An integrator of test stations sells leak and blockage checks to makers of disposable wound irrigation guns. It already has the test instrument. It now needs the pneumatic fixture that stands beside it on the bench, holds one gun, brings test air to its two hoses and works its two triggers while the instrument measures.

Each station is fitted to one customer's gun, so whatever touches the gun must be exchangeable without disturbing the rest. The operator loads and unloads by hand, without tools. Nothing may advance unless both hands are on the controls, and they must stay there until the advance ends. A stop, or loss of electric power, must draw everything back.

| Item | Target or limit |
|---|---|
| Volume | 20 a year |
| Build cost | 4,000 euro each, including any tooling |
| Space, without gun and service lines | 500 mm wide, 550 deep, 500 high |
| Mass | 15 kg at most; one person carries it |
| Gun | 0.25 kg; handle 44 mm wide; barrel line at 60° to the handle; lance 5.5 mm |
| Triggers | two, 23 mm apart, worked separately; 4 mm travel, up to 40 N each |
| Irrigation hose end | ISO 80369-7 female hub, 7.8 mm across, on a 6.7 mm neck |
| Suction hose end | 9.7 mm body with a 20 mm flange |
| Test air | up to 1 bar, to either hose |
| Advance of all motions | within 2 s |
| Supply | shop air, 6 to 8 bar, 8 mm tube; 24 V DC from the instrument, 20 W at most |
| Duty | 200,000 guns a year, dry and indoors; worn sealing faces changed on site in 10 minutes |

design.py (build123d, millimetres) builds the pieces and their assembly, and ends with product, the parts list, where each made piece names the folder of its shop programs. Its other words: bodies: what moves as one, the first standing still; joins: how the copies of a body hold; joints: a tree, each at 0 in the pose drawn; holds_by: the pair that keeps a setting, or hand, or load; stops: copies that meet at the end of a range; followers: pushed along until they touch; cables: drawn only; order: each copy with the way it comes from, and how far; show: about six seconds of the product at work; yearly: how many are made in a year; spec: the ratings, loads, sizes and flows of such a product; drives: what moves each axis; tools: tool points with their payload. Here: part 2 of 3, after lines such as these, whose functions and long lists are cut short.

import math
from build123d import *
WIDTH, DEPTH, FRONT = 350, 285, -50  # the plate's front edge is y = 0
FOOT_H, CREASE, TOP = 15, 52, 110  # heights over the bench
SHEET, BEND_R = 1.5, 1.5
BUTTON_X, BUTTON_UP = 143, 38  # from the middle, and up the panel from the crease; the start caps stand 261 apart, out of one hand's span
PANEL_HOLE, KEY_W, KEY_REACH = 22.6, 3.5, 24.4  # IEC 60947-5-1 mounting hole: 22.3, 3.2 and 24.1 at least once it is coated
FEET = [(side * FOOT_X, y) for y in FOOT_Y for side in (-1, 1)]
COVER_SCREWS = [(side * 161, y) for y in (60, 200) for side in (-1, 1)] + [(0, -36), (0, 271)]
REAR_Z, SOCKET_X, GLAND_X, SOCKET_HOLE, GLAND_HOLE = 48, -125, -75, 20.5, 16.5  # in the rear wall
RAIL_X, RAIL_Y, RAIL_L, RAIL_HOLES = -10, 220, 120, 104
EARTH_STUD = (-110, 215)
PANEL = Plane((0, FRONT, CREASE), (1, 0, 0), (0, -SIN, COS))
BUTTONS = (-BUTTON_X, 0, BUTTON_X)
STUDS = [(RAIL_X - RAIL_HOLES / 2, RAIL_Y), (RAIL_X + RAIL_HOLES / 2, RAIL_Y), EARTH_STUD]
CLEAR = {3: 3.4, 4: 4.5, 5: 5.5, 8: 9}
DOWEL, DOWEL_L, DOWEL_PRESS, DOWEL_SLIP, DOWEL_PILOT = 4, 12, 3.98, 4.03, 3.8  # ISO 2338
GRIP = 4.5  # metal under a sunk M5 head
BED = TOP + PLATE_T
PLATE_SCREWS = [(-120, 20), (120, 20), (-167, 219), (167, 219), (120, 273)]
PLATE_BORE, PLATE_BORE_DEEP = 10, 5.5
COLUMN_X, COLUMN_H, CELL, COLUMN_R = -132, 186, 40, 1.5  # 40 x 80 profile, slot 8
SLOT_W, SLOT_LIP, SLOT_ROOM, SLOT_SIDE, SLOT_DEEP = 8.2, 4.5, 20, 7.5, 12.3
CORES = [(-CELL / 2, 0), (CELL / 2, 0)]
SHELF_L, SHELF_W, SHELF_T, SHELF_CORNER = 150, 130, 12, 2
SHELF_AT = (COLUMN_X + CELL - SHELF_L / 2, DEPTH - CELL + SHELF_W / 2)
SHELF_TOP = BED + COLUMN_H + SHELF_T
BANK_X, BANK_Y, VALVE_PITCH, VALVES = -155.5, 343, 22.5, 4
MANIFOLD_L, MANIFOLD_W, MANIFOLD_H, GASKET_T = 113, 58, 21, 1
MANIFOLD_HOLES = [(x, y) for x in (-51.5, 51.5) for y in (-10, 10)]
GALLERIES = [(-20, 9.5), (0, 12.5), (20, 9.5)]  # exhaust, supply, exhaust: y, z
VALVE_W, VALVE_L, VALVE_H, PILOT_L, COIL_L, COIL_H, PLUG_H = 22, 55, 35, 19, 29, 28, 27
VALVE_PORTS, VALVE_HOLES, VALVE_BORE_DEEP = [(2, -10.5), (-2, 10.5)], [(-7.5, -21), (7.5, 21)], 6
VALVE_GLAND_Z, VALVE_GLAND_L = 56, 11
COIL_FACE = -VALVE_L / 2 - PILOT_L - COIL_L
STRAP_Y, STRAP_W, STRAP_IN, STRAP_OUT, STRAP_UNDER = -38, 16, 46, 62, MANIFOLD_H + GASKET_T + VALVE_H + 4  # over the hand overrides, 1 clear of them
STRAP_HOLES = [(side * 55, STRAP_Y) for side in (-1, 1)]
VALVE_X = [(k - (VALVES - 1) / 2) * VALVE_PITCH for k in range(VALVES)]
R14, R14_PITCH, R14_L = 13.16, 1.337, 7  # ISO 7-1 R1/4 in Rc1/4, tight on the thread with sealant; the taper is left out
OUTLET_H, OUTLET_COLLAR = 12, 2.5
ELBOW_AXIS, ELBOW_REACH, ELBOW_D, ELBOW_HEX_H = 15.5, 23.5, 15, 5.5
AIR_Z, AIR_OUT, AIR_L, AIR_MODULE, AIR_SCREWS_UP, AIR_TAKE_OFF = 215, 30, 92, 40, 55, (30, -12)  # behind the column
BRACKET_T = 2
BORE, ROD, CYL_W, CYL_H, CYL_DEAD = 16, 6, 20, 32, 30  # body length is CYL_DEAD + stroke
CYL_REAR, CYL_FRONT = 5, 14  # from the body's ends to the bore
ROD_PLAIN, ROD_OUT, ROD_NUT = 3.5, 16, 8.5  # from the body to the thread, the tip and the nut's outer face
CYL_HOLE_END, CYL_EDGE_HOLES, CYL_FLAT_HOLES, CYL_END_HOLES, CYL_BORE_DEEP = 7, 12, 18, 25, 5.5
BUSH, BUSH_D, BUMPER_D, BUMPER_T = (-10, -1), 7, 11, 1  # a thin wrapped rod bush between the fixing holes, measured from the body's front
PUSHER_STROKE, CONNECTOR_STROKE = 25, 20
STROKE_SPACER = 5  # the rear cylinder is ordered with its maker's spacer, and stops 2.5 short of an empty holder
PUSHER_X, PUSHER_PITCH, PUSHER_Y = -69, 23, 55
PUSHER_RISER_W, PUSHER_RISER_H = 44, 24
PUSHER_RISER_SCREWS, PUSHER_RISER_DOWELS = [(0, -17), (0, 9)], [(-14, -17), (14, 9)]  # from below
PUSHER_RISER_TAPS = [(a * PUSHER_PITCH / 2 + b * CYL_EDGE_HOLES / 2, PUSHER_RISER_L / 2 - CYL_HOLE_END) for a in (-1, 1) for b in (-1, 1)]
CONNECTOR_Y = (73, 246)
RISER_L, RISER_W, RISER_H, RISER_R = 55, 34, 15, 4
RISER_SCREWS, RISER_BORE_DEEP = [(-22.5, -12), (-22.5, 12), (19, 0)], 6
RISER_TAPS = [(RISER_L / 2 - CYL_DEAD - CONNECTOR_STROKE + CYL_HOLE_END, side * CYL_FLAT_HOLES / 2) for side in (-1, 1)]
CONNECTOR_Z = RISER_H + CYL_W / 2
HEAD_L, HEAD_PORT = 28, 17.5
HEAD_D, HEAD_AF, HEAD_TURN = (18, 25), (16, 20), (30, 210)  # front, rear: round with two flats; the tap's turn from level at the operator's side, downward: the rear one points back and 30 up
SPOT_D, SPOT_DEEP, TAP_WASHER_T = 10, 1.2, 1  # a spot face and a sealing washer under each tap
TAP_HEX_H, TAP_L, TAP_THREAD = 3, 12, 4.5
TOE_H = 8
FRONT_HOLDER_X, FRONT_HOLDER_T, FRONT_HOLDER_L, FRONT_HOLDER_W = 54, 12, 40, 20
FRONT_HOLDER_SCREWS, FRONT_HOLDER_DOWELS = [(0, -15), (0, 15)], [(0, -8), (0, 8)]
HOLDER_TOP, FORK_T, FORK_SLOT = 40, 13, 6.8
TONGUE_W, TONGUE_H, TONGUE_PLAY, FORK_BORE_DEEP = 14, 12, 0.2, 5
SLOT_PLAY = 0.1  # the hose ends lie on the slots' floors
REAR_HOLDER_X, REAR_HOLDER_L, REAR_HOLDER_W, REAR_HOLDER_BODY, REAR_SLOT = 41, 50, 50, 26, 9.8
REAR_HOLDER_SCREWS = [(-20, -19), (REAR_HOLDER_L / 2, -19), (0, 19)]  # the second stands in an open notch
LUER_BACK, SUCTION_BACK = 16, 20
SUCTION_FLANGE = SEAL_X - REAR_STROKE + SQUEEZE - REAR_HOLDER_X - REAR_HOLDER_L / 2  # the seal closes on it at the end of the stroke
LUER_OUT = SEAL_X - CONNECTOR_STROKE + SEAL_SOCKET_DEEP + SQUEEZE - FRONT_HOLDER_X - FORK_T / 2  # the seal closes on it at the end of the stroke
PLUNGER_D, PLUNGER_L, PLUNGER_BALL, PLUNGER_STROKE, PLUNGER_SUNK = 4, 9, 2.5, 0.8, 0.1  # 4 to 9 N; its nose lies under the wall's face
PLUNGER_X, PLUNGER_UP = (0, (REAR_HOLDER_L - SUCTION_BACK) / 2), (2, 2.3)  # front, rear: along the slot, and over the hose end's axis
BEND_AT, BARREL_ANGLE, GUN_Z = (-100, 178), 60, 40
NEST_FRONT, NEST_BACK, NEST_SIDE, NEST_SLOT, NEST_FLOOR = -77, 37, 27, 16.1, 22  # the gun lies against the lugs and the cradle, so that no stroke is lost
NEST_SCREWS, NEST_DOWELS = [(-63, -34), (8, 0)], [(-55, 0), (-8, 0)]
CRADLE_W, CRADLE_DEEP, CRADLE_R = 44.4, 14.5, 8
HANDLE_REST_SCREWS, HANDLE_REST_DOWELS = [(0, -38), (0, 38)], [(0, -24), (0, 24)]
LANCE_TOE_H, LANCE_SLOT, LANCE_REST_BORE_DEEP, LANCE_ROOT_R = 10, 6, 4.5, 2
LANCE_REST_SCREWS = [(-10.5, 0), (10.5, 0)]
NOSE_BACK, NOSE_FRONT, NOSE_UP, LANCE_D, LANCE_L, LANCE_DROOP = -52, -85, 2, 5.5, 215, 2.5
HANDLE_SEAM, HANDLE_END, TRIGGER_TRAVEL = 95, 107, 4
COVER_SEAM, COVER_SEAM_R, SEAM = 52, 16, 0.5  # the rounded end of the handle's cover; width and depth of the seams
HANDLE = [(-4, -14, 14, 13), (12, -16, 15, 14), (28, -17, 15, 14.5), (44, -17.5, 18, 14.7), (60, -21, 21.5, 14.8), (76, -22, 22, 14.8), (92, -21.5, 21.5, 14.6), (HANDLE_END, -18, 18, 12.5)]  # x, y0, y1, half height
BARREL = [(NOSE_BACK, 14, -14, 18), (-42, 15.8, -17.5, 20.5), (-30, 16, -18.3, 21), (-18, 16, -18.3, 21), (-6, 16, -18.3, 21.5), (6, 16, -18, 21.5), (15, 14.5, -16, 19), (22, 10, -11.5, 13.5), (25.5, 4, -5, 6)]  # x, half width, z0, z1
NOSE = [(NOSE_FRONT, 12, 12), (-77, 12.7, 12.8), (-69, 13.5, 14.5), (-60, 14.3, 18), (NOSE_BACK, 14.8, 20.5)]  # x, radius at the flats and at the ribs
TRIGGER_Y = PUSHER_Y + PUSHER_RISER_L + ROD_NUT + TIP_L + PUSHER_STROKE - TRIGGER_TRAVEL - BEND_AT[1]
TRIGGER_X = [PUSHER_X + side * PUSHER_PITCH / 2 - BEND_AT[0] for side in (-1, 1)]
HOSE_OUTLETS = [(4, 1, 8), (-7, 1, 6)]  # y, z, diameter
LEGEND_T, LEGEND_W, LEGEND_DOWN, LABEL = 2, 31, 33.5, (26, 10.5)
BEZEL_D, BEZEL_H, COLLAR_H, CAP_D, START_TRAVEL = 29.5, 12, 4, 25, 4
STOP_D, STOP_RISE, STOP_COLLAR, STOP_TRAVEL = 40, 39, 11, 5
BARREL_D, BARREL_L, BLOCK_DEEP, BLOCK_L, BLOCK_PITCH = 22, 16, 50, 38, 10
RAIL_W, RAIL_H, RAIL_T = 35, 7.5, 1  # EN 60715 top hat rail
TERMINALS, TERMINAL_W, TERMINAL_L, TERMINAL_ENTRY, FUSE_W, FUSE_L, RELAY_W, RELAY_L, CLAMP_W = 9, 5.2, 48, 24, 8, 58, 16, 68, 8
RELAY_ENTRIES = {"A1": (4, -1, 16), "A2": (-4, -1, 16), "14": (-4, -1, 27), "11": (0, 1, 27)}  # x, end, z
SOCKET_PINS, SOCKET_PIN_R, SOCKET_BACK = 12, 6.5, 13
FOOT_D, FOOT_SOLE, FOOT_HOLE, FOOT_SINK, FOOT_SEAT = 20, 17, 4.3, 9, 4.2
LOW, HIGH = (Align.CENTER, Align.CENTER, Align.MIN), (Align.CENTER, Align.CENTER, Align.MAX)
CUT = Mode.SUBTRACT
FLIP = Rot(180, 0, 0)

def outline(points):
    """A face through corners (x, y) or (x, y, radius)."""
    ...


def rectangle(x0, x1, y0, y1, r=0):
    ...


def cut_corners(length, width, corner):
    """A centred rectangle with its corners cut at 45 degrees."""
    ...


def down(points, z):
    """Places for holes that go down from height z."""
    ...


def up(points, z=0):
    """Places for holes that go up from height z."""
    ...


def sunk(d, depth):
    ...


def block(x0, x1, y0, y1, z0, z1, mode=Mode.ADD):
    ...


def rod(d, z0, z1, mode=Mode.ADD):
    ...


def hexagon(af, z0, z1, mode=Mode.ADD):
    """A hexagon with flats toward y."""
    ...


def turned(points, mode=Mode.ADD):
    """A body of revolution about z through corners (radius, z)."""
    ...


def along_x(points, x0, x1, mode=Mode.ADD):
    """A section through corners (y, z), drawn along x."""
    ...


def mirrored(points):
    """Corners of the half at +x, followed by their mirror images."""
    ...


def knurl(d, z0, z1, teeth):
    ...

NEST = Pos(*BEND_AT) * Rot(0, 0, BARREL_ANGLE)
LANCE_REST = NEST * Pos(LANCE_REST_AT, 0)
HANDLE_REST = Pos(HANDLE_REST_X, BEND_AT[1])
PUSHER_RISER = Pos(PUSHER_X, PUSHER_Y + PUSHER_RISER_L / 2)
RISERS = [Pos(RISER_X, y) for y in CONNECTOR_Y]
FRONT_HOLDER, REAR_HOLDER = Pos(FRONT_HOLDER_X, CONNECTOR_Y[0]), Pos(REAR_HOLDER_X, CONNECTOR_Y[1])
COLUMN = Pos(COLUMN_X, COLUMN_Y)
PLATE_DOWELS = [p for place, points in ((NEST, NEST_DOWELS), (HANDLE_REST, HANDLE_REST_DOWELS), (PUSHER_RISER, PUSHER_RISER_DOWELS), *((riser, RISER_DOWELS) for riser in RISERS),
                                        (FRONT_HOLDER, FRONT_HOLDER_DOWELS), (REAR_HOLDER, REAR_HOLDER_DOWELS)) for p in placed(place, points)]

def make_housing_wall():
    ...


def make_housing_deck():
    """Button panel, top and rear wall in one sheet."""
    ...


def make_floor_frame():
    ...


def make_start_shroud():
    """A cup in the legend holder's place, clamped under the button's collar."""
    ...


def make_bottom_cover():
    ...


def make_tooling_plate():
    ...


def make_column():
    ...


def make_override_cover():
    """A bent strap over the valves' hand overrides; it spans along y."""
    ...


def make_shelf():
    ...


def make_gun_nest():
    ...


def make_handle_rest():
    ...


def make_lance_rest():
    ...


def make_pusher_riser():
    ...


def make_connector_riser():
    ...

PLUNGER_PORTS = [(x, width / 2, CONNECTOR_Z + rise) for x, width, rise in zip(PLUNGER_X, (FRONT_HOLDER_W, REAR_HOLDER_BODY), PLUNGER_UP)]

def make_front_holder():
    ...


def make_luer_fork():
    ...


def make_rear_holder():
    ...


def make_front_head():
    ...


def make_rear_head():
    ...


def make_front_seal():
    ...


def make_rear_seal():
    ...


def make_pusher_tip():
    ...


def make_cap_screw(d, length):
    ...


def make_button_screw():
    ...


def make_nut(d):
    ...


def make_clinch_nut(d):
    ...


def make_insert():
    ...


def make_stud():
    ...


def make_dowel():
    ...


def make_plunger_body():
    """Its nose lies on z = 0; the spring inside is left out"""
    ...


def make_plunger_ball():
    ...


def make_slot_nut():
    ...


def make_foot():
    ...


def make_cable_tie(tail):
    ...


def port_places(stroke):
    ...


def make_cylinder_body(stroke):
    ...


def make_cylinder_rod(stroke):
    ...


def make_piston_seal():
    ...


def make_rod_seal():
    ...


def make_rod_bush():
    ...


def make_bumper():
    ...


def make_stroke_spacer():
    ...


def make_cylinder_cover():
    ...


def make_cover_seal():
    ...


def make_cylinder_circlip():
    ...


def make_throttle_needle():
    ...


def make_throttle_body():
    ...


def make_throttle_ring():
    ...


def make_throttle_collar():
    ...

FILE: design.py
def make_tube_tap():
    with BuildPart() as tap:
        turned([(1.1, -TAP_THREAD), (2.5, -TAP_THREAD), (2.5, 0), (3.5, 0), (3.5, TAP_HEX_H + 4), (1.5, TAP_HEX_H + 4), (1.5, TAP_L - 2.5), (1.9, TAP_L - 2), (1.4, TAP_L), (1.1, TAP_L)])
        hexagon(8, 0, TAP_HEX_H)
        rod(2.2, 0, TAP_HEX_H, CUT)
    return tap.part


def make_tap_washer():
    with BuildPart() as washer:
        turned(rectangle(2.5, 4, -TAP_WASHER_T, 0))
    return washer.part


def make_tube_nut():
    with BuildPart() as nut:
        turned([(3.5, TAP_HEX_H), (4.3, TAP_HEX_H), (4.3, TAP_L - 2), (3.5, TAP_L - 1), (2.6, TAP_L - 1), (2.6, TAP_HEX_H + 5), (3.5, TAP_HEX_H + 5)])
        knurl(8.6, TAP_HEX_H + 1, TAP_L - 1, 24)
    return nut.part


def r14_stud(af, height):
    turned([(0, -R14_L), (R14 / 2 - 0.8, -R14_L), (R14 / 2, 0.8 - R14_L), (R14 / 2, 0), (0, 0)])
    hexagon(af, 0, height)


def make_outlet_fitting():
    with BuildPart() as fitting:
        r14_stud(14, 6)
        rod(10, 0, OUTLET_H)
        rod(3, -R14_L, 0, CUT)
        rod(4.2, 0, OUTLET_H, CUT)
    return fitting.part


def make_outlet_collar():
    with BuildPart() as collar:
        turned([(2.1, OUTLET_H), (3, OUTLET_H), (3, OUTLET_H + 1), (4.6, OUTLET_H + 1), (4.6, OUTLET_H + OUTLET_COLLAR), (2.1, OUTLET_H + OUTLET_COLLAR)])
    return collar.part


def make_elbow_stud():
    with BuildPart() as stud:
        r14_stud(16, ELBOW_HEX_H)
        rod(7.6, 0, ELBOW_HEX_H + 4)
        rod(5.6, -R14_L, ELBOW_AXIS, CUT)
    return stud.part


def make_elbow_body():
    with BuildPart() as body:
        rod(ELBOW_D - 4, ELBOW_HEX_H, ELBOW_AXIS)
        with Locations(Plane.YZ * Pos(0, ELBOW_AXIS)):
            Sphere(ELBOW_D / 2 - 1.8)
            rod(ELBOW_D - 4, 0, 6)
            rod(ELBOW_D, 5, ELBOW_REACH - 2.5)
            rod(10, ELBOW_REACH - 7, ELBOW_REACH, CUT)
            rod(11.4, ELBOW_REACH - 7, ELBOW_REACH - 5.5, CUT)
            rod(8.2, 7, ELBOW_REACH, CUT)
            rod(5.4, -2, 7, CUT)
        rod(7.6, ELBOW_HEX_H, ELBOW_HEX_H + 4, CUT)
        rod(5.6, ELBOW_HEX_H, ELBOW_AXIS, CUT)
    return body.part


def make_elbow_ring():
    with BuildPart() as ring:
        with Locations(Plane.YZ * Pos(0, ELBOW_AXIS)):
            rod(ELBOW_D - 1, ELBOW_REACH - 2.5, ELBOW_REACH - 1.9)
            rod(10, 0, ELBOW_REACH, CUT)
    return ring.part


def make_elbow_collar():
    with BuildPart() as collar:
        with Locations(Plane.YZ * Pos(0, ELBOW_AXIS)):
            rod(11.4, ELBOW_REACH - 7, ELBOW_REACH - 5.5)
            rod(10, ELBOW_REACH - 7, ELBOW_REACH)
            rod(13.5, ELBOW_REACH - 1.8, ELBOW_REACH)
            rod(8.2, 0, ELBOW_REACH, CUT)
    return collar.part


def make_silencer():
    with BuildPart() as silencer:
        r14_stud(14, 5)
        turned([(0, 5), (6.2, 5), (6.2, 8, 1.5), (0, 8)])
        rod(8, -R14_L, 4, CUT)
    return silencer.part


def make_blanking_plug():
    with BuildPart() as plug:
        r14_stud(14, 5)
    return plug.part


# ================================================================ bought: valve bank; a valve's spool lies along y, its coil toward -y
# The spool stands at rest; its rings, spring and pilot piston and the coil's plunger are left out
def make_manifold():
    with BuildPart() as manifold:
        along_x(mirrored([(MANIFOLD_W / 2, 0), (MANIFOLD_W / 2, 15, 1), (MANIFOLD_W / 2 - 3, 17), (MANIFOLD_W / 2 - 3, MANIFOLD_H)]), -MANIFOLD_L / 2, MANIFOLD_L / 2)
        for y, z in GALLERIES:
            with Locations(Plane.YZ * Pos(y, z)):
                rod(9, -MANIFOLD_L, MANIFOLD_L, CUT)
                rod(R14, -MANIFOLD_L, R14_L + 2 - MANIFOLD_L / 2, CUT)
                rod(R14, MANIFOLD_L / 2 - R14_L - 2, MANIFOLD_L, CUT)
            with down([(x, y) for x in VALVE_X], MANIFOLD_H):
                sunk(6, MANIFOLD_H - z)
        with down([(x + a, b) for x in VALVE_X for a, b in VALVE_HOLES], MANIFOLD_H):
            sunk(3, 6.5)
        with down(MANIFOLD_HOLES, MANIFOLD_H):
            sunk(CLEAR[4], MANIFOLD_H)
    return manifold.part


def make_valve_gasket():
    with BuildPart() as gasket:
        extrude(outline(rectangle(-VALVE_W / 2, VALVE_W / 2, -25.5, 25.5, 1)), GASKET_T)
        for d, points in ((6.5, [(0, y) for y, _ in GALLERIES]), (CLEAR[3], VALVE_HOLES)):
            with down(points, GASKET_T):
                sunk(d, GASKET_T)
    return gasket.part


SPOOL = Plane((0, 0, VALVE_H / 2), (1, 0, 0), (0, -1, 0))  # z toward the coil
PLUG_MOUTH = Location(Plane((0, COIL_FACE + 1, VALVE_GLAND_Z), (1, 0, 0), (0, -1, 0)))


def make_valve_body():
    with BuildPart() as body:
        block(-VALVE_W / 2, VALVE_W / 2, -VALVE_L / 2, VALVE_L / 2, 0, VALVE_H)
        fillet(body.edges().filter_by(Axis.Y), 1)
        with Locations(SPOOL):
            rod(10, -VALVE_L, VALVE_L, CUT)
        with up([(0, y) for y, _ in GALLERIES]):
            sunk(6, VALVE_H / 2)
        with down(VALVE_PORTS, VALVE_H):
            sunk(R14, R14_L + 2)
        with down([(0, y) for _, y in VALVE_PORTS], VALVE_H):
            sunk(6, VALVE_H / 2)
        with down(VALVE_HOLES, VALVE_H):
            sunk(CLEAR[3], VALVE_H)
            sunk(6, VALVE_BORE_DEEP)
        with Locations(Plane.YZ * Pos(-10, 6), Plane.YZ * Pos(10, 6)):
            rod(4.3, -VALVE_W, VALVE_W, CUT)
    return body.part


def make_valve_spool():
    """At rest: supply to the front outlet, the rear outlet to its exhaust."""
    with BuildPart() as spool:
        with Locations(SPOOL):
            rod(5, -VALVE_L / 2, VALVE_L / 2)
            for z0, z1 in ((-27.5, -24), (-7, -3.5), (13.8, 16.6), (24, 27.5)):
                rod(10, z0, z1)
    return spool.part


def make_valve_pilot():
    with BuildPart() as pilot:
        block(-VALVE_W / 2, VALVE_W / 2, 2 - VALVE_L / 2 - PILOT_L, -VALVE_L / 2, 0.5, VALVE_H - 0.5)
        fillet(pilot.edges().filter_by(Axis.Y), 1)
    return pilot.part


def make_valve_end_cover():
    with BuildPart() as cover:
        block(-VALVE_W / 2, VALVE_W / 2, VALVE_L / 2, VALVE_L / 2 + 7, 0.5, VALVE_H - 0.5)
        fillet(cover.edges().filter_by(Axis.Y), 1)
    return cover.part


def make_valve_override():
    with BuildPart() as lever:
        with Locations((0, -VALVE_L / 2 - 9)):
            rod(7, VALVE_H - 0.5, VALVE_H + 3)
            block(0, 6, -1.2, 1.2, VALVE_H - 0.5, VALVE_H + 3)
    return lever.part


def make_valve_yoke():
    """The steel plate between pilot and coil, with its screw."""
    face = VALVE_L / 2 + PILOT_L
    with BuildPart() as yoke:
        block(0.5 - VALVE_W / 2, VALVE_W / 2 - 0.5, -face, 2 - face, 0.5, VALVE_H - 0.5)
        with Locations(SPOOL * Pos(6.5, 3.8 - VALVE_H / 2, face)):
            rod(5.4, 0, 2)
            block(-1.6, 1.6, -0.4, 0.4, 1, 2, CUT)
            block(-0.4, 0.4, -1.6, 1.6, 1, 2, CUT)
    return yoke.part


def make_valve_coil():
    with BuildPart() as coil:
        block(-VALVE_W / 2, VALVE_W / 2, COIL_FACE, COIL_FACE + COIL_L, VALVE_H - COIL_H, VALVE_H)
        fillet(coil.edges().filter_by(Axis.Y), 1.5)
        with BuildSketch(SPOOL.offset(-COIL_FACE)):  # its fluted nut
            Circle(10.3)
            with PolarLocations(14, 6, 15):
                Circle(5, mode=CUT)
        extrude(amount=8)
        with Locations(SPOOL.offset(8 - COIL_FACE)):
            sunk(3, 0.6)
    return coil.part


def make_valve_plug():
    with BuildPart() as plug:
        block(0.5 - VALVE_W / 2, VALVE_W / 2 - 0.5, COIL_FACE + 1, COIL_FACE + COIL_L - 1, VALVE_H, VALVE_H + PLUG_H)
        fillet(plug.edges().filter_by(Axis.Z), 2)
        with down([(0, COIL_FACE + COIL_L / 2)], VALVE_H + PLUG_H):
            sunk(6, 2)
        with Locations(PLUG_MOUTH):
            sunk(6.5, 6)
    return plug.part


def make_valve_gland():
    with BuildPart() as gland:
        turned([(3.25, 0), (9, 0), (9, VALVE_GLAND_L - 4, 1.2), (6.75, VALVE_GLAND_L - 4), (6.75, VALVE_GLAND_L, 1.2), (3.25, VALVE_GLAND_L)])
    return gland.part


# ================================================================ bought: filter regulator, then a shut-off valve, air from +x to -x
# The filter element, the regulator's valve and the shut-off valve's seals and detent are left out
AIR_MODULES, AIR_LOW, AIR_HIGH = (-(AIR_L - AIR_MODULE) / 2, (AIR_L - AIR_MODULE) / 2), -25, 18
BOWL_D, BONNET_D, G18, G18_PITCH, AIR_THREAD = 34, 28, 9.73, 0.907, 5  # ISO 228 G1/8 for the gauge
AIR_WAY, SHUT_OFF_D, SHUT_OFF_LOW, SHUT_OFF_TURN = 8, 18, -10, 90


def make_air_unit_body():
    with BuildPart() as body:
        for x in AIR_MODULES:
            extrude(Pos(x, 0, AIR_LOW) * outline(cut_corners(AIR_MODULE, AIR_MODULE, 3)), AIR_HIGH - AIR_LOW)
        block(-AIR_MODULE / 2, AIR_MODULE / 2, -15, 15, -15, 15)
        with Locations(Plane.YZ):
            rod(AIR_WAY, -AIR_L, AIR_L, CUT)
            rod(R14, -AIR_L, R14_L + 2 - AIR_L / 2, CUT)
            rod(R14, AIR_L / 2 - R14_L - 2, AIR_L, CUT)
        with Locations(Pos(AIR_TAKE_OFF[0], AIR_MODULE / 2, AIR_TAKE_OFF[1]) * Rot(-90, 0, 0)):
            sunk(R14, R14_L + 2)
            sunk(6, AIR_MODULE / 2)
        with down([(AIR_MODULES[0], 0)], AIR_HIGH):
            sunk(SHUT_OFF_D, AIR_HIGH - SHUT_OFF_LOW)
        with Locations(Pos(AIR_MODULES[0], -AIR_MODULE / 2) * Rot(90, 0, 0)):  # exhaust, toward the column
            sunk(5, AIR_MODULE / 2)
        with up([(AIR_MODULES[1], 0)], AIR_LOW):
            sunk(18, -AIR_LOW - 2)
            sunk(BOWL_D - 3, AIR_THREAD)
        with down([(AIR_MODULES[1], 0)], AIR_HIGH):
            sunk(BONNET_D, AIR_THREAD)
        with Locations(Pos(AIR_MODULES[0], AIR_MODULE / 2) * Rot(-90, 0, 0)):
            sunk(G18, AIR_THREAD + 1)
            sunk(2, AIR_MODULE / 2)
    return body.part


def make_air_unit_bowl():
    with BuildPart() as bowl:
        turned([(BOWL_D / 2 - 1.5, AIR_THREAD - 0.5), (BOWL_D / 2 - 1.5, 0), (BOWL_D / 2, 0), (BOWL_D / 2, -55, 12), (4, -55), (4, -65), (0, -65), (0, -52), (13.5, -52, 9), (13.5, AIR_THREAD - 0.5)])
    return bowl.part


def make_air_unit_knob():
    with BuildPart() as knob:
        rod(BONNET_D, AIR_HIGH - AIR_THREAD + 0.5, AIR_HIGH + BRACKET_T)
        with BuildSketch(Plane.XY.offset(AIR_HIGH + BRACKET_T)):
            Circle(16)
            with PolarLocations(17, 12):
                Circle(2, mode=CUT)
        extrude(amount=20)
    return knob.part


def make_air_unit_shut_off():
    """A T port: open as drawn; a quarter turn shuts the supply, and vents manifold, cylinders and gauge. The wing takes a padlock."""
    with BuildPart() as knob:
        rod(SHUT_OFF_D, SHUT_OFF_LOW, AIR_HIGH)
        rod(30, AIR_HIGH, AIR_HIGH + 6)
        along_x(rectangle(-4, 4, AIR_HIGH + 1, AIR_HIGH + 20, 2), -16, 16)
        with Locations(Plane.YZ):
            rod(AIR_WAY, -SHUT_OFF_D, SHUT_OFF_D, CUT)
        with Locations(Plane.XZ):
            rod(AIR_WAY, -SHUT_OFF_D, 0, CUT)
        with Locations(Plane.XZ * Pos(9, AIR_HIGH + 13)):
            rod(7, -5, 5, CUT)
    return knob.part


def make_air_unit_gauge():
    with BuildPart() as gauge:
        turned([(0, -AIR_THREAD), (G18 / 2, -AIR_THREAD), (G18 / 2, 0), (6, 0), (6, 5), (20, 5), (20, 22), (18, 22), (18, 21), (0, 21)])
    return gauge.part


def make_air_unit_bracket():
    with BuildPart() as bracket:
        block(-32, AIR_L / 2, -AIR_OUT, BRACKET_T - AIR_OUT, AIR_HIGH, AIR_SCREWS_UP + 10)
        block(AIR_L / 2 - AIR_MODULE, AIR_L / 2, -AIR_OUT, AIR_MODULE / 2, AIR_HIGH, AIR_HIGH + BRACKET_T)
        with down([(AIR_MODULES[1], 0)], AIR_HIGH + BRACKET_T):
            sunk(BONNET_D + 0.4, BRACKET_T)
        with Locations(*[Pos(x, BRACKET_T - AIR_OUT, AIR_SCREWS_UP) * Rot(-90, 0, 0) for x, _ in CORES]):
            sunk(6, BRACKET_T)
    return bracket.part


# ================================================================ bought: buttons; z = 0 is the top of the legend holder
LABEL_Y = 4.8 + LABEL[1] / 2 - LEGEND_DOWN
BEHIND = -LEGEND_T - SHEET


def make_legend_holder():
    with BuildPart() as holder:
        with BuildSketch():
            Circle(LEGEND_W / 2)
            with Locations((0, -LEGEND_DOWN / 2)):
                Rectangle(LEGEND_W, LEGEND_DOWN)
            Circle(PANEL_HOLE / 2, mode=CUT)
            Rectangle(KEY_W, KEY_REACH - PANEL_HOLE / 2, align=(Align.CENTER, Align.MIN), mode=CUT)
        extrude(amount=-LEGEND_T)
        fillet(holder.edges().filter_by(Axis.Z).group_by(Axis.Y)[0], 1.2)
        with Locations((0, LABEL_Y)):
            Box(*LABEL, 1, align=HIGH, mode=CUT)
    return holder.part


def make_legend_label():
    with BuildPart() as label:
        with Locations((0, LABEL_Y, -1)):
            Box(*LABEL, 0.6, align=LOW)
    return label.part


def button_barrel(collar):
    rod(BARREL_D, -BARREL_L, 0)
    rod(BEZEL_D - 1, 0, collar)
    block(-1.5, 1.5, 0, KEY_REACH - PANEL_HOLE / 2 - 0.3, BEHIND + 0.2, 0)


def make_start_barrel():
    with BuildPart() as barrel:
        button_barrel(COLLAR_H)
    return barrel.part


def make_start_bezel():
    with BuildPart() as bezel:
        turned([(CAP_D / 2 + 0.1, COLLAR_H), (BEZEL_D / 2, COLLAR_H), (BEZEL_D / 2, BEZEL_H, 1.2), (CAP_D / 2 + 0.1, BEZEL_H)])
    return bezel.part


def make_start_cap():
    with BuildPart() as cap:
        turned([(0, COLLAR_H + START_TRAVEL), (CAP_D / 2, COLLAR_H + START_TRAVEL), (CAP_D / 2, BEZEL_H + 0.3, 0.8), (CAP_D / 2 - 2, BEZEL_H + 0.3, 6), (CAP_D / 4, BEZEL_H - 0.5, 30), (0, BEZEL_H - 0.5)])
    return cap.part


def make_stop_barrel():
    with BuildPart() as barrel:
        button_barrel(STOP_COLLAR)
        rod(18.2, -STOP_TRAVEL, STOP_COLLAR, CUT)
    return barrel.part


def make_stop_head():
    with BuildPart() as head:
        turned([(0, 0), (9, 0), (9, STOP_RISE - 21), (14, STOP_RISE - 21), (14, STOP_RISE - 13), (STOP_D / 2, STOP_RISE - 10), (STOP_D / 2, STOP_RISE - 1.5, 2.5), (STOP_D / 2 - 5, STOP_RISE), (0, STOP_RISE)])
        with BuildSketch(Plane.XY.offset(STOP_RISE - 12)):  # ribs to twist it by
            with PolarLocations(STOP_D / 2 + 0.2, 48, 2):
                Circle(0.7)
        extrude(amount=12, mode=CUT)
        with BuildSketch(Plane.XY.offset(STOP_RISE)):  # moulded arrows
            for angle in (85, 205, 325):
                SlotArc(CenterArc((0, 0), 13, angle, 70), 1.4)
                with PolarLocations(13, 1, angle):
                    RegularPolygon(2.4, 3, rotation=-90)
        extrude(amount=-0.5, mode=CUT)
    return head.part


def make_button_nut():
    with BuildPart() as nut:
        with BuildSketch(Plane.XY.offset(BEHIND)):
            Circle(14.5)
            with PolarLocations(14.5, 12):
                Circle(1, mode=CUT)
            Circle(BARREL_D / 2, mode=CUT)
        extrude(amount=-5)
    return nut.part


SIGNAL, POWER = BLOCKS = (-BLOCK_PITCH / 2, BLOCK_PITCH / 2)  # each button has two contact blocks


def make_contact_blocks():
    with BuildPart() as blocks:
        extrude(Pos(0, 0, 4 - BARREL_L) * outline(rectangle(-15, 15, -15, 15, 2)), -10)
        rod(BARREL_D, -BARREL_L, 0, CUT)
        for x in BLOCKS:
            block(x - 4.8, x + 4.8, -BLOCK_L / 2, BLOCK_L / 2, -BLOCK_DEEP, -BARREL_L - 6)
            with up([(x, 5 - BLOCK_L / 2), (x, BLOCK_L / 2 - 5)], -BLOCK_DEEP):
                sunk(6, 3)
            with Locations(*[Pos(x, side * BLOCK_L / 2, 8 - BLOCK_DEEP) * Rot(-90 * side, 0, 0) for side in (-1, 1)]):
                sunk(4.5, 7)
    return blocks.part


# ================================================================ bought: electrics; rail parts stand on the rail's back, z = 0
def make_rail():
    with BuildPart() as rail:
        half = [(13.5, 0), (13.5, RAIL_H - RAIL_T), (RAIL_W / 2, RAIL_H - RAIL_T), (RAIL_W / 2, RAIL_H), (13.5 - RAIL_T, RAIL_H), (13.5 - RAIL_T, RAIL_T)]
        along_x(mirrored(half), -RAIL_L / 2, RAIL_L / 2)
        with down([(-RAIL_HOLES / 2, 0), (RAIL_HOLES / 2, 0)], RAIL_T):
            sunk(CLEAR[4], RAIL_T)
    return rail.part


def rail_part(width, length, height):
    """A housing with a foot that hooks under both lips of the rail."""
    lip = RAIL_H - RAIL_T
    along_x(mirrored([(RAIL_W / 2, RAIL_H), (RAIL_W / 2, lip), (RAIL_W / 2 - 1.5, lip), (RAIL_W / 2 - 1.5, lip - 2), (length / 2, lip - 2), (length / 2, height - 10), (length / 2 - 8, height)]), -width / 2, width / 2)


def wire_entries(length, entries):
    with Locations(*[Pos(x, end * length / 2, z) * Rot(-90 * end, 0, 0) for x, end, z in entries]):
        sunk(3.4, 7)


def make_terminal():
    with BuildPart() as terminal:
        rail_part(TERMINAL_W, TERMINAL_L, 44)
        wire_entries(TERMINAL_L, [(0, end, TERMINAL_ENTRY) for end in (-1, 1)])
        with down([(0, -12), (0, 12)], 44):
            sunk(3.6, 8)
    return terminal.part


def make_fuse_terminal():
    with BuildPart() as terminal:
        rail_part(FUSE_W, FUSE_L, 44)
        block(1 - FUSE_W / 2, FUSE_W / 2 - 1, -16, 16, 44, 54)
        wire_entries(FUSE_L, [(0, end, TERMINAL_ENTRY) for end in (-1, 1)])
    return terminal.part


def make_relay_socket():
    with BuildPart() as socket:
        rail_part(RELAY_W, RELAY_L, 42)
        block(-RELAY_W, RELAY_W, -15, 15, 28, 42, CUT)
        wire_entries(RELAY_L, RELAY_ENTRIES.values())
    return socket.part


def make_relay():
    with BuildPart() as relay:
        block(-6.5, 6.5, -14.5, 14.5, 28, 57)
    return relay.part


def make_end_clamp():
    with BuildPart() as clamp:
        rail_part(CLAMP_W, 44, 32)
        with down([(0, 0)], 32):
            sunk(5, 10)
    return clamp.part


def make_earth_tag():
    with BuildPart() as tag:
        rod(8, 0, 0.8)
        block(-1.7, 1.7, 0, 14, 0, 0.8)
        with Locations(Plane((0, 8, 2), (1, 0, 0), (0, 1, 0))):
            rod(3.6, 0, 6)
            rod(1.8, 0, 6, CUT)
        rod(4.3, 0, 1, CUT)
    return tag.part


def socket_pins():
    return [(SOCKET_PIN_R * math.cos(2 * math.pi * k / SOCKET_PINS), SOCKET_PIN_R * math.sin(2 * math.pi * k / SOCKET_PINS)) for k in range(SOCKET_PINS)]


def make_socket():
    with BuildPart() as socket:
        turned([(0, -9), (10, -9), (10, 0), (11.5, 0), (11.5, 2), (9.5, 2), (9.5, 9), (8, 9), (8, 2), (0, 2)])
        with Locations(*socket_pins()):
            rod(2.2, -SOCKET_BACK, -9)
    return socket.part


def make_panel_nut(d, af):
    with BuildPart() as nut:
        hexagon(af, -SHEET - 4, -SHEET)
        rod(d, -SHEET - 4, 0, CUT)
    return nut.part


def make_signal_plug():
    with BuildPart() as plug:
        turned([(0, 2), (7.9, 2), (7.9, 9), (9.5, 9), (9.5, 3), (11.5, 3), (11.5, 14), (9, 14), (9, 30), (6.5, 36), (6.5, 44), (4.1, 44), (4.1, 34), (0, 34)])
    return plug.part


def make_gland():
    with BuildPart() as gland:
        turned([(0, -8), (8, -8), (8, 0), (7.6, 0), (7.6, 7), (9.5, 7), (9.5, 23, 4), (0, 23)])
        hexagon(19, 0, 3.5)
        hexagon(19.2, 7, 15)
        rod(6.8, -8, 23, CUT)
    return gland.part


# ================================================================ the work: a gun and its two hose ends; origin at the gun's bend
def oval(x, y0, y1, z0, z1, full=2.5):
    steps = [2 * math.pi * k / 16 for k in range(16)]
    bulge = lambda v: math.copysign(abs(v) ** (2 / full), v) if abs(v) > 1e-9 else 0
    points = [Vector(x, (y0 + y1) / 2 + (y1 - y0) / 2 * bulge(math.cos(t)), (z0 + z1) / 2 + (z1 - z0) / 2 * bulge(math.sin(t))) for t in steps]
    return Face(Wire(Edge.make_spline(points, periodic=True, parameters=list(range(17)))))


TRIGGER_W, TRIGGER_L = 13, 12
GUN_BUTTON = Rot(0, 0, BARREL_ANGLE) * Pos(-41, 1, 19)


def handle_seams():
    """The grooves where the handle's halves meet, and round the end of its cover."""
    with BuildPart(mode=Mode.PRIVATE) as seams:
        with BuildSketch(Plane.XZ):
            with Locations((COVER_SEAM + COVER_SEAM_R, 0)):
                Circle(COVER_SEAM_R + SEAM / 2)
                Circle(COVER_SEAM_R - SEAM / 2, mode=CUT)
                Rectangle(HANDLE_END, HANDLE_END, align=(Align.MIN, Align.CENTER), mode=CUT)
            with Locations((COVER_SEAM, 0)):
                Rectangle(HANDLE_END - COVER_SEAM + 1, SEAM, align=(Align.MIN, Align.CENTER))
        extrude(amount=30, both=True)
        loft([oval(x, y0 + SEAM, y1 - SEAM, SEAM - half, half - SEAM) for x, y0, y1, half in HANDLE], mode=CUT)
    return seams.part


def make_gun_body():
    with BuildPart() as gun:
        loft([oval(x, y0, y1, -half, half) for x, y0, y1, half in HANDLE])
        add(handle_seams(), mode=CUT)
        block(0, HANDLE_END + 1, -30, 30, -30, -CRADLE_DEEP, CUT)
        loft([Rot(0, 0, BARREL_ANGLE) * oval(x, -half, half, z0, z1, 2.3) for x, half, z0, z1 in BARREL])
        block(-80, 80, -80, 80, -30, NEST_FLOOR - GUN_Z, CUT)
        for x in TRIGGER_X:
            block(x - TRIGGER_W / 2 - 0.1, x + TRIGGER_W / 2 + 0.1, TRIGGER_Y, TRIGGER_Y + TRIGGER_L + TRIGGER_TRAVEL, -TRIGGER_W / 2 - 0.1, TRIGGER_W / 2 + 0.1, CUT)
        with Locations(GUN_BUTTON):
            rod(7, 0, 5, CUT)
        block(HANDLE_SEAM, HANDLE_END + 1, -30, 30, -30, 30, CUT)
    return gun.part


def make_gun_end_cap():
    with BuildPart() as cap:
        loft([oval(x, y0, y1, -half, half) for x, y0, y1, half in HANDLE])
        add(handle_seams(), mode=CUT)
        block(HANDLE_SEAM, HANDLE_END + 1, -30, 30, -CRADLE_DEEP, 30, Mode.INTERSECT)
        for y, z, d in HOSE_OUTLETS:
            with Locations(Plane.YZ * Pos(y, z, HANDLE_END)):
                sunk(d + 0.2, 10)
    return cap.part


def make_gun_nose():
    with BuildPart() as nose:
        sections = []
        for x, flat, rib in NOSE:
            radii = [(flat, flat + 0.3 * (rib - flat), rib, flat + 0.3 * (rib - flat))[k % 4] for k in range(16)]
            points = [Vector(x, r * math.cos(k * math.pi / 8), NOSE_UP + r * math.sin(k * math.pi / 8)) for k, r in enumerate(radii)]
            sections.append(Face(Wire(Edge.make_spline(points, periodic=True, parameters=list(range(17))))))
        loft(sections)
        with Locations(Pos(NOSE_FRONT, 0, NOSE_UP) * Rot(0, -90, 0)):
            Cone(NOSE[0][1] - 0.2, NOSE[0][1] - 1.5, 1.2, align=LOW)
        with Locations(Pos(NOSE_FRONT, 0, NOSE_UP) * Rot(0, -90 - LANCE_DROOP, 0)):
            rod(LANCE_D, -2, LANCE_L)
            rod(3, LANCE_L - 20, LANCE_L, CUT)
    return nose.part


def make_gun_trigger():
    with BuildPart() as trigger:
        block(-TRIGGER_W / 2, TRIGGER_W / 2, 0, TRIGGER_L, -TRIGGER_W / 2, TRIGGER_W / 2)
        fillet(trigger.edges().filter_by(Axis.Y), 3)
    return trigger.part


def make_gun_button():
    with BuildPart() as button:
        turned([(0, 0), (3.5, 0), (3.5, 3.6, 0.8), (0, 3.6)])
    return button.part


def make_luer():
    """ISO 80369-7 female hub; its flange bears on z = 0."""
    r = (FORK_SLOT - SLOT_PLAY) / 2
    with BuildPart() as luer:
        turned([(2, -LUER_BACK), (r, -LUER_BACK), (r, 0), (6.5, 0), (6.5, 2), (r, 2), (r, LUER_OUT - 1.2), (3.9, LUER_OUT - 1.2), (3.9, LUER_OUT), (2.15, LUER_OUT)])
    return luer.part


def make_suction_connector():
    r = (REAR_SLOT - SLOT_PLAY) / 2
    with BuildPart() as connector:
        turned([(4.1, -SUCTION_BACK), (r, -SUCTION_BACK), (r, 0), (10, 0), (10, SUCTION_FLANGE, 1), (3, SUCTION_FLANGE), (3, 8 - SUCTION_BACK), (4.1, 8 - SUCTION_BACK)])
    return connector.part


# ================================================================ where everything stands
ON_BED = Pos(0, 0, BED)


def frame_at(origin, x_dir, z_dir):
    return Location(Plane(Vector(origin), x_dir, z_dir))


def spots(place, points, z):
    return [place * Pos(x, y, z) for x, y in points]


def lean(angle, first, second):
    """The direction first, turned by angle toward second."""
    return Vector(first) * math.cos(math.radians(angle)) + Vector(second) * math.sin(math.radians(angle))


PUSHERS = [frame_at((PUSHER_X + side * PUSHER_PITCH / 2, PUSHER_Y, BED + PUSHER_RISER_H + CYL_H / 2), (-1, 0, 0), (0, 1, 0)) for side in (-1, 1)]
CONNECTORS = [frame_at((WIDTH / 2, y, BED + CONNECTOR_Z), (0, 0, 1), (-1, 0, 0)) for y in CONNECTOR_Y]
PUSHER_L, CONNECTOR_L = CYL_DEAD + PUSHER_STROKE, CYL_DEAD + CONNECTOR_STROKE
TIPS = [place * Pos(0, 0, PUSHER_L + ROD_NUT) for place in PUSHERS]
HEADS = [place * Pos(0, 0, CONNECTOR_L + ROD_NUT) * Rot(0, 0, 180 - turn) for place, turn in zip(CONNECTORS, HEAD_TURN)]
TAPS = [head * Pos(0, d / 2 - SPOT_DEEP + TAP_WASHER_T, HEAD_PORT) * Rot(-90, 0, 0) for head, d in zip(HEADS, HEAD_D)]
PLUNGERS = [ON_BED * holder * Pos(x, slot / 2 + PLUNGER_SUNK, z) * Rot(90, 0, 0) for holder, slot, (x, _, z) in zip((FRONT_HOLDER, REAR_HOLDER), (FORK_SLOT, REAR_SLOT), PLUNGER_PORTS)]
BALL_PRESSED = [math.sqrt(((slot - SLOT_PLAY + PLUNGER_BALL) / 2) ** 2 - rise**2) - slot / 2 - PLUNGER_SUNK - PLUNGER_BALL / 2 + PLUNGER_STROKE for slot, rise in zip((FORK_SLOT, REAR_SLOT), PLUNGER_UP)]
THROTTLE_TURN = ((12, 25), (28, 28), (14, 35), (-22, 8))  # rear and front port of each cylinder
THROTTLES = [frame_at((place * Pos(0, CYL_H / 2, z)).position, lean(turn, first, second), normal)
             for place, turns, stroke, first, second, normal in
             zip(PUSHERS + CONNECTORS, THROTTLE_TURN, [PUSHER_STROKE] * 2 + [CONNECTOR_STROKE] * 2, [(-1, 0, 0)] * 2 + [(0, 0, 1)] * 2, [(0, -1, 0)] * 2 + [(1, 0, 0)] * 2, [(0, 0, 1)] * 2 + [(0, 1, 0)] * 2)
             for z, turn in zip(port_places(stroke), turns)]
BANK = Pos(BANK_X, BANK_Y, SHELF_TOP)
VALVE_PLACES = [BANK * Pos(x, 0, MANIFOLD_H + GASKET_T) for x in VALVE_X]
OUTLETS = [spot for valve in VALVE_PLACES for spot in spots(valve, VALVE_PORTS, VALVE_H)]
LEFT_PORTS, RIGHT_PORTS = ([BANK * Pos(side * MANIFOLD_L / 2, y, z) * Rot(0, 90 * side, 0) for y, z in GALLERIES] for side in (-1, 1))
AIR_UNIT = Pos(COLUMN_X, DEPTH + AIR_OUT, AIR_Z)
SHUT_OFF = AIR_UNIT * Pos(AIR_MODULES[0], 0)
ELBOWS = [frame_at(LEFT_PORTS[1].position, lean(42, (0, 0, 1), (0, 1, 0)), (-1, 0, 0)),  # manifold inlet
          frame_at(AIR_UNIT.position - (AIR_L / 2, 0, 0), lean(35, (0, 0, 1), (0, 1, 0)), (-1, 0, 0)),  # air unit outlet
          frame_at(AIR_UNIT.position + (AIR_L / 2, 0, 0), lean(25, (0, 0, 1), (0, 1, 0)), (1, 0, 0)),  # shop air inlet
          frame_at(AIR_UNIT.position + (AIR_TAKE_OFF[0], AIR_MODULE / 2, AIR_TAKE_OFF[1]), lean(10, (1, 0, 0), (0, 0, 1)), (0, 1, 0))]  # to the instrument
BRACKET_SCREWS = [AIR_UNIT * Pos(x, BRACKET_T - AIR_OUT, AIR_SCREWS_UP) * Rot(-90, 0, 0) for x, _ in CORES]
LEFT_START, STOP, RIGHT_START = [Location(PANEL) * Pos(x, BUTTON_UP, LEGEND_T) for x in BUTTONS]
STARTS = [LEFT_START, RIGHT_START]
SOCKET, GLAND = (Pos(x, DEPTH, REAR_Z) * Rot(-90, 0, 0) for x in (SOCKET_X, GLAND_X))
UNDER_DECK = TOP - SHEET
ROW = [CLAMP_W, FUSE_W, *[TERMINAL_W] * TERMINALS, RELAY_W, CLAMP_W]
FIRST_CLAMP, FUSE, *TERMINAL_PLACES, RELAY, LAST_CLAMP = [Pos(RAIL_X - sum(ROW) / 2 + sum(ROW[:k]) + width / 2, RAIL_Y, UNDER_DECK) * Rot(0, 180, 0) for k, width in enumerate(ROW)]
EARTH_TAG = Pos(*EARTH_STUD, UNDER_DECK) * Rot(0, 180, 0)
GUN = Pos(*BEND_AT, BED + GUN_Z)

LUER = Pos(FRONT_HOLDER_X + FORK_T / 2, CONNECTOR_Y[0], BED + CONNECTOR_Z) * Rot(0, 90, 0)
SUCTION = Pos(REAR_HOLDER_X + REAR_HOLDER_L / 2, CONNECTOR_Y[1], BED + CONNECTOR_Z) * Rot(0, 90, 0)

# Tubes hang free. These are the middle lines of the two bundles, and the stations on them that carry a tie.
LEFT_BUNDLE = [(-176, 398, 335), (-186, 392, 285), (-197, 372, 238), (-199, 330, 188), (-206, 265, 126), (-214, 195, 90), (-224, 120, 80), (-229, 62, 85), (-222, 24, 97), (-200, 12, 119), (-176, 20, 141), (-152, 35, 158), (-131, 48, 172)]
RIGHT_BUNDLE = [(-50, 361, 316), (-54, 357, 272), (-45, 346, 228), (-13, 330, 203), (34, 308, 195), (88, 294, 201), (129, 277, 197)]


def bundle_frames(points):
    """A frame at each station, with z along the bundle and x carried on without twist."""
    frames, across = [], Vector(1, 0, 0)
    for k, point in enumerate(points):
        ahead = (Vector(points[min(k + 1, len(points) - 1)]) - point).normalized() if k + 1 < len(points) else Vector()
        behind = (Vector(point) - points[k - 1]).normalized() if k else Vector()
        way = (ahead + behind).normalized()
        across = (across - way * across.dot(way)).normalized()
        frames.append(frame_at(point, across, way))
    return frames


LEFT_FRAMES, RIGHT_FRAMES = bundle_frames(LEFT_BUNDLE), bundle_frames(RIGHT_BUNDLE)
TIES = [LEFT_FRAMES[8], LEFT_FRAMES[11], RIGHT_FRAMES[0], RIGHT_FRAMES[3], RIGHT_FRAMES[6]]
UNCUT_TIE, TIE_TAIL = LEFT_FRAMES[3] * Rot(0, 0, 155), 55

if __name__ == "__main__":
    m4x16, m5x12, m5x16, m8x25 = make_cap_screw(4, 16), make_cap_screw(5, 12), make_cap_screw(5, 16), make_cap_screw(8, 25)
    m4_nut, rod_nut, dowel, stud = make_nut(4), make_nut(5), make_dowel(), make_stud()
    cover, circlip, piston_seal, rod_seal = make_cylinder_cover(), make_cylinder_circlip(), make_piston_seal(), make_rod_seal()
    bush, bumper, cover_seal = make_rod_bush(), make_bumper(), make_cover_seal()
    button_nut, elbow_collar, tube_tap = make_button_nut(), make_elbow_collar(), make_tube_tap()

    def copies(piece, places):
        return [place * piece for place in places]

    assembly = Compound(children=[
        Location() * make_housing_wall(),  # Housing wall-1
        Location() * make_housing_deck(),  # Housing deck-1
        Pos(0, 0, FOOT_H) * make_floor_frame(),  # Floor frame-1
        Pos(0, 0, FOOT_H - SHEET) * make_bottom_cover(),  # Bottom cover-1
        *copies(make_clinch_nut(5), [Pos(x, y, UNDER_DECK) * FLIP for x, y in PLATE_SCREWS]),  # Deck nut
        *copies(stud, [Pos(x, y, TOP) * FLIP for x, y in STUDS]),  # Deck stud
        *copies(make_clinch_nut(4), spots(Pos(), FEET + COVER_SCREWS, FOOT_H + SHEET)),  # Frame nut
        *copies(make_button_screw(), [Pos(x, y, FOOT_H - SHEET) * FLIP for x, y in COVER_SCREWS]),  # Cover screw
        *copies(make_foot(), spots(Pos(), FEET, FOOT_H)),  # Rubber foot
        *copies(make_cap_screw(4, 10), [Pos(x, y, FOOT_H - FOOT_SEAT) * FLIP for x, y in FEET]),  # Foot screw
        STOP * make_legend_holder(),  # Legend holder-1
        STOP * make_legend_label(),  # Legend label-1
        *copies(make_start_shroud(), STARTS),  # Start shroud
        *copies(make_start_barrel(), STARTS),  # Start button barrel
        *copies(make_start_bezel(), STARTS),  # Start button bezel
        *copies(make_start_cap(), STARTS),  # Start button cap
        *copies(button_nut, STARTS),  # Start button nut
        *copies(make_contact_blocks(), STARTS),  # Start button contacts
        STOP * make_stop_barrel(),  # Stop button barrel-1
        STOP * make_stop_head(),  # Stop button head-1
        STOP * button_nut,  # Stop button nut-1
        STOP * make_contact_blocks(),  # Stop button contacts-1
        Pos(RAIL_X, RAIL_Y, UNDER_DECK) * Rot(0, 180, 0) * make_rail(),  # Rail-1
        *copies(make_end_clamp(), [FIRST_CLAMP, LAST_CLAMP]),  # End clamp
        FUSE * make_fuse_terminal(),  # Fuse terminal-1
        *copies(make_terminal(), TERMINAL_PLACES),  # Terminal
        RELAY * make_relay_socket(),  # Relay socket-1
        RELAY * make_relay(),  # Stop relay-1
        EARTH_TAG * make_earth_tag(),  # Earth tag-1
        *copies(m4_nut, [Pos(x, y, UNDER_DECK - under) * FLIP for (x, y), under in zip(STUDS, (RAIL_T, RAIL_T, 0.8))]),  # Stud nut
        SOCKET * make_socket(),  # Signal socket-1
        SOCKET * make_panel_nut(20, 23),  # Signal socket nut-1
        SOCKET * make_signal_plug(),  # Signal plug-1
        GLAND * make_gland(),  # Cable gland-1
        GLAND * make_panel_nut(16, 22),  # Cable gland nut-1
        Pos(0, 0, TOP) * make_tooling_plate(),  # Tooling plate-1
        *copies(m5x12, spots(ON_BED, PLATE_SCREWS, -PLATE_BORE_DEEP)),  # Plate screw
        *copies(dowel, spots(ON_BED, PLATE_DOWELS, -DOWEL_L / 2)),  # Dowel
        ON_BED * COLUMN * make_column(),  # Column-1
        *copies(m8x25, [spot * FLIP for spot in spots(COLUMN, CORES, TOP)]),  # Column screw
        Pos(*SHELF_AT, SHELF_TOP - SHELF_T) * make_shelf(),  # Shelf-1
        *copies(m8x25, spots(COLUMN, CORES, SHELF_TOP)),  # Shelf screw
        ON_BED * NEST * make_gun_nest(),  # Gun nest-1
        *copies(m5x12, spots(ON_BED * NEST, NEST_SCREWS, GRIP)),  # Nest screw
        ON_BED * HANDLE_REST * make_handle_rest(),  # Handle rest-1
        *copies(m5x12, spots(ON_BED * HANDLE_REST, HANDLE_REST_SCREWS, GRIP)),  # Handle rest screw
        ON_BED * LANCE_REST * make_lance_rest(),  # Lance rest-1
        *copies(make_cap_screw(4, 12), spots(ON_BED * LANCE_REST, LANCE_REST_SCREWS, LANCE_TOE_H - LANCE_REST_BORE_DEEP)),  # Lance rest screw
        ON_BED * FRONT_HOLDER * make_front_holder(),  # Front holder-1
        ON_BED * FRONT_HOLDER * make_luer_fork(),  # Luer fork-1
        ON_BED * FRONT_HOLDER * Pos(0, 0, FORK_BORE_DEEP) * FLIP * m4x16,  # Fork screw-1
        ON_BED * REAR_HOLDER * make_rear_holder(),  # Rear holder-1
        *copies(m5x16, spots(ON_BED * FRONT_HOLDER, FRONT_HOLDER_SCREWS, TOE_H) + spots(ON_BED * REAR_HOLDER, REAR_HOLDER_SCREWS, TOE_H)),  # Holder screw
        *copies(make_plunger_body(), PLUNGERS),  # Ball plunger body
        *copies(make_plunger_ball(), [place * Pos(0, 0, -pressed) for place, pressed in zip(PLUNGERS, BALL_PRESSED)]),  # Ball plunger ball
        ON_BED * PUSHER_RISER * make_pusher_riser(),  # Pusher riser-1
        *copies(make_cap_screw(5, 20), [spot * FLIP for spot in spots(PUSHER_RISER, PUSHER_RISER_SCREWS, TOP)]),  # Pusher riser screw
        *copies(make_cylinder_body(PUSHER_STROKE), PUSHERS),  # Pusher cylinder body
        *copies(cover, PUSHERS),  # Pusher cylinder cover
        *copies(circlip, PUSHERS),  # Pusher cylinder circlip
        *copies(rod_seal, [place * Pos(0, 0, PUSHER_L) for place in PUSHERS]),  # Pusher cylinder rod seal
        *copies(make_cylinder_rod(PUSHER_STROKE), PUSHERS),  # Pusher cylinder rod
        *copies(piston_seal, PUSHERS),  # Pusher cylinder piston seal
        *copies(cover_seal, PUSHERS),  # Pusher cylinder cover seal
        *copies(bush, [place * Pos(0, 0, PUSHER_L) for place in PUSHERS]),  # Pusher cylinder bush
        *copies(bumper, [place * Pos(0, 0, CYL_REAR) for place in PUSHERS]),  # Pusher cylinder rear bumper
        *copies(bumper, [place * Pos(0, 0, CYL_DEAD - CYL_FRONT - BUMPER_T) for place in PUSHERS]),  # Pusher cylinder front bumper
        *copies(make_cap_screw(4, 40), spots(ON_BED * PUSHER_RISER, PUSHER_RISER_TAPS, PUSHER_RISER_H + CYL_H)),  # Pusher cylinder screw
        *copies(make_pusher_tip(), TIPS),  # Pusher tip
        *copies(make_insert(), [place * FLIP for place in TIPS]),  # Tip insert
        *copies(make_connector_riser(), [ON_BED * place for place in RISERS]),  # Connector riser
        *copies(m4x16, [spot for place in RISERS for spot in spots(ON_BED * place, RISER_SCREWS, RISER_H - RISER_BORE_DEEP)]),  # Connector riser screw
        *copies(make_cylinder_body(CONNECTOR_STROKE), CONNECTORS),  # Connector cylinder body
        *copies(cover, CONNECTORS),  # Connector cylinder cover
        *copies(circlip, CONNECTORS),  # Connector cylinder circlip
        *copies(rod_seal, [place * Pos(0, 0, CONNECTOR_L) for place in CONNECTORS]),  # Connector cylinder rod seal
        *copies(make_cylinder_rod(CONNECTOR_STROKE), CONNECTORS),  # Connector cylinder rod
        *copies(piston_seal, CONNECTORS),  # Connector cylinder piston seal
        *copies(cover_seal, CONNECTORS),  # Connector cylinder cover seal
        *copies(bush, [place * Pos(0, 0, CONNECTOR_L) for place in CONNECTORS]),  # Connector cylinder bush
        *copies(bumper, [place * Pos(0, 0, CYL_REAR) for place in CONNECTORS]),  # Connector cylinder rear bumper
        *copies(bumper, [place * Pos(0, 0, CYL_DEAD - CYL_FRONT - BUMPER_T + spacer) for place, spacer in zip(CONNECTORS, (0, STROKE_SPACER))]),  # Connector cylinder front bumper
        CONNECTORS[1] * Pos(0, 0, CYL_DEAD - CYL_FRONT - BUMPER_T) * make_stroke_spacer(),  # Stroke spacer-1
        *copies(make_cap_screw(4, 25), [spot for place in RISERS for spot in spots(ON_BED * place, RISER_TAPS, RISER_H + CYL_W - CYL_BORE_DEEP)]),  # Connector cylinder screw
        *copies(rod_nut, [place * FLIP for place in TIPS + HEADS]),  # Rod nut
        HEADS[0] * make_front_head(),  # Front head-1
        HEADS[0] * Pos(0, 0, HEAD_L) * make_front_seal(),  # Front seal-1
        HEADS[1] * make_rear_head(),  # Rear head-1
        HEADS[1] * Pos(0, 0, HEAD_L) * make_rear_seal(),  # Rear seal-1
        *copies(tube_tap, TAPS),  # Tube tap
        *copies(make_tap_washer(), TAPS),  # Tap sealing washer
        *copies(make_tube_nut(), TAPS),  # Tube tap nut
        *copies(make_throttle_needle(), THROTTLES),  # Speed controller needle
        *copies(make_throttle_body(), THROTTLES),  # Speed controller body
        *copies(make_throttle_ring(), THROTTLES),  # Speed controller ring
        *copies(make_throttle_collar(), THROTTLES),  # Speed controller collar
        BANK * make_manifold(),  # Manifold-1
        *copies(make_cap_screw(4, 30), spots(BANK, MANIFOLD_HOLES, MANIFOLD_H)),  # Manifold screw
        BANK * Pos(0, STRAP_Y) * Rot(0, 0, 90) * make_override_cover(),  # Override cover-1
        *copies(make_cap_screw(4, 10), spots(BANK, STRAP_HOLES, SHEET)),  # Override cover screw
        *copies(make_silencer(), RIGHT_PORTS[::2]),  # Silencer
        *copies(make_blanking_plug(), LEFT_PORTS[::2] + RIGHT_PORTS[1:2]),  # Blanking plug
        *copies(make_valve_gasket(), [place * Pos(0, 0, -GASKET_T) for place in VALVE_PLACES]),  # Valve gasket
        *copies(make_valve_body(), VALVE_PLACES),  # Valve body
        *copies(make_valve_spool(), VALVE_PLACES),  # Valve spool
        *copies(make_valve_pilot(), VALVE_PLACES),  # Valve pilot
        *copies(make_valve_end_cover(), VALVE_PLACES),  # Valve end cover
        *copies(make_valve_override(), VALVE_PLACES),  # Valve override
        *copies(make_valve_yoke(), VALVE_PLACES),  # Valve yoke
        *copies(make_valve_coil(), VALVE_PLACES),  # Valve coil
        *copies(make_valve_plug(), VALVE_PLACES),  # Valve plug
        *copies(make_valve_gland(), [place * PLUG_MOUTH for place in VALVE_PLACES]),  # Valve plug gland
        *copies(make_cap_screw(3, 35), [spot for place in VALVE_PLACES for spot in spots(place, VALVE_HOLES, VALVE_H - VALVE_BORE_DEEP)]),  # Valve screw
        *copies(make_outlet_fitting(), OUTLETS),  # Outlet fitting
        *copies(make_outlet_collar(), OUTLETS),  # Outlet fitting collar
        AIR_UNIT * make_air_unit_body(),  # Air unit body-1
        AIR_UNIT * Pos(AIR_MODULES[1], 0, AIR_LOW) * make_air_unit_bowl(),  # Air unit bowl-1
        SHUT_OFF * make_air_unit_shut_off(),  # Air unit shut-off-1
        AIR_UNIT * Pos(AIR_MODULES[1], 0) * make_air_unit_knob(),  # Air unit knob-1
        AIR_UNIT * Pos(AIR_MODULES[0], AIR_MODULE / 2) * Rot(-90, 0, 0) * make_air_unit_gauge(),  # Air unit gauge-1
        AIR_UNIT * make_air_unit_bracket(),  # Air unit bracket-1
        *copies(make_slot_nut(), [place * Pos(0, 0, -BRACKET_T - SLOT_LIP) * Rot(0, 0, 90) for place in BRACKET_SCREWS]),  # Slot nut
        *copies(m5x12, BRACKET_SCREWS),  # Bracket screw
        *copies(make_elbow_stud(), ELBOWS),  # Elbow stud
        *copies(make_elbow_body(), ELBOWS),  # Elbow body
        *copies(make_elbow_ring(), ELBOWS),  # Elbow ring
        *copies(elbow_collar, ELBOWS[:3]),  # Elbow collar
        ELBOWS[3] * elbow_collar,  # Take-off elbow collar-1
        *copies(make_cable_tie(1), TIES),  # Cable tie
        UNCUT_TIE * make_cable_tie(TIE_TAIL),  # Uncut cable tie-1
        GUN * make_gun_body(),  # Gun body-1
        GUN * make_gun_end_cap(),  # Gun end cap-1
        GUN * Rot(0, 0, BARREL_ANGLE) * make_gun_nose(),  # Gun nose-1
        GUN * GUN_BUTTON * make_gun_button(),  # Gun button-1
        *copies(make_gun_trigger(), [GUN * Pos(x, TRIGGER_Y) for x in TRIGGER_X]),  # Gun trigger
        LUER * make_luer(),  # Luer connector-1
        SUCTION * make_suction_connector(),  # Suction connector-1
    ])


# ================================================================ tubes and wires
def xyz(vector):
    return [round(v, 3) for v in Vector(vector)]


def station(place, point, way, body="frame"):
    """A cable's station at a point of a placed part, heading that part's way."""
    at = (place * Pos(*point)).position
    return [body, xyz(at), xyz(((place * Pos(*point) * Pos(*way)).position - at).normalized())]


def back(stations):
    return [[body, at, [-v for v in way]] for body, at, way in reversed(stations)]


def mouth(place, point, way, inside, outside, body="frame"):
    """Two stations of a cable that leaves a socket: seated inside it, and clear of it."""
    return [station(place, Vector(point) + Vector(way) * step, way, body) for step in (-inside, outside)]
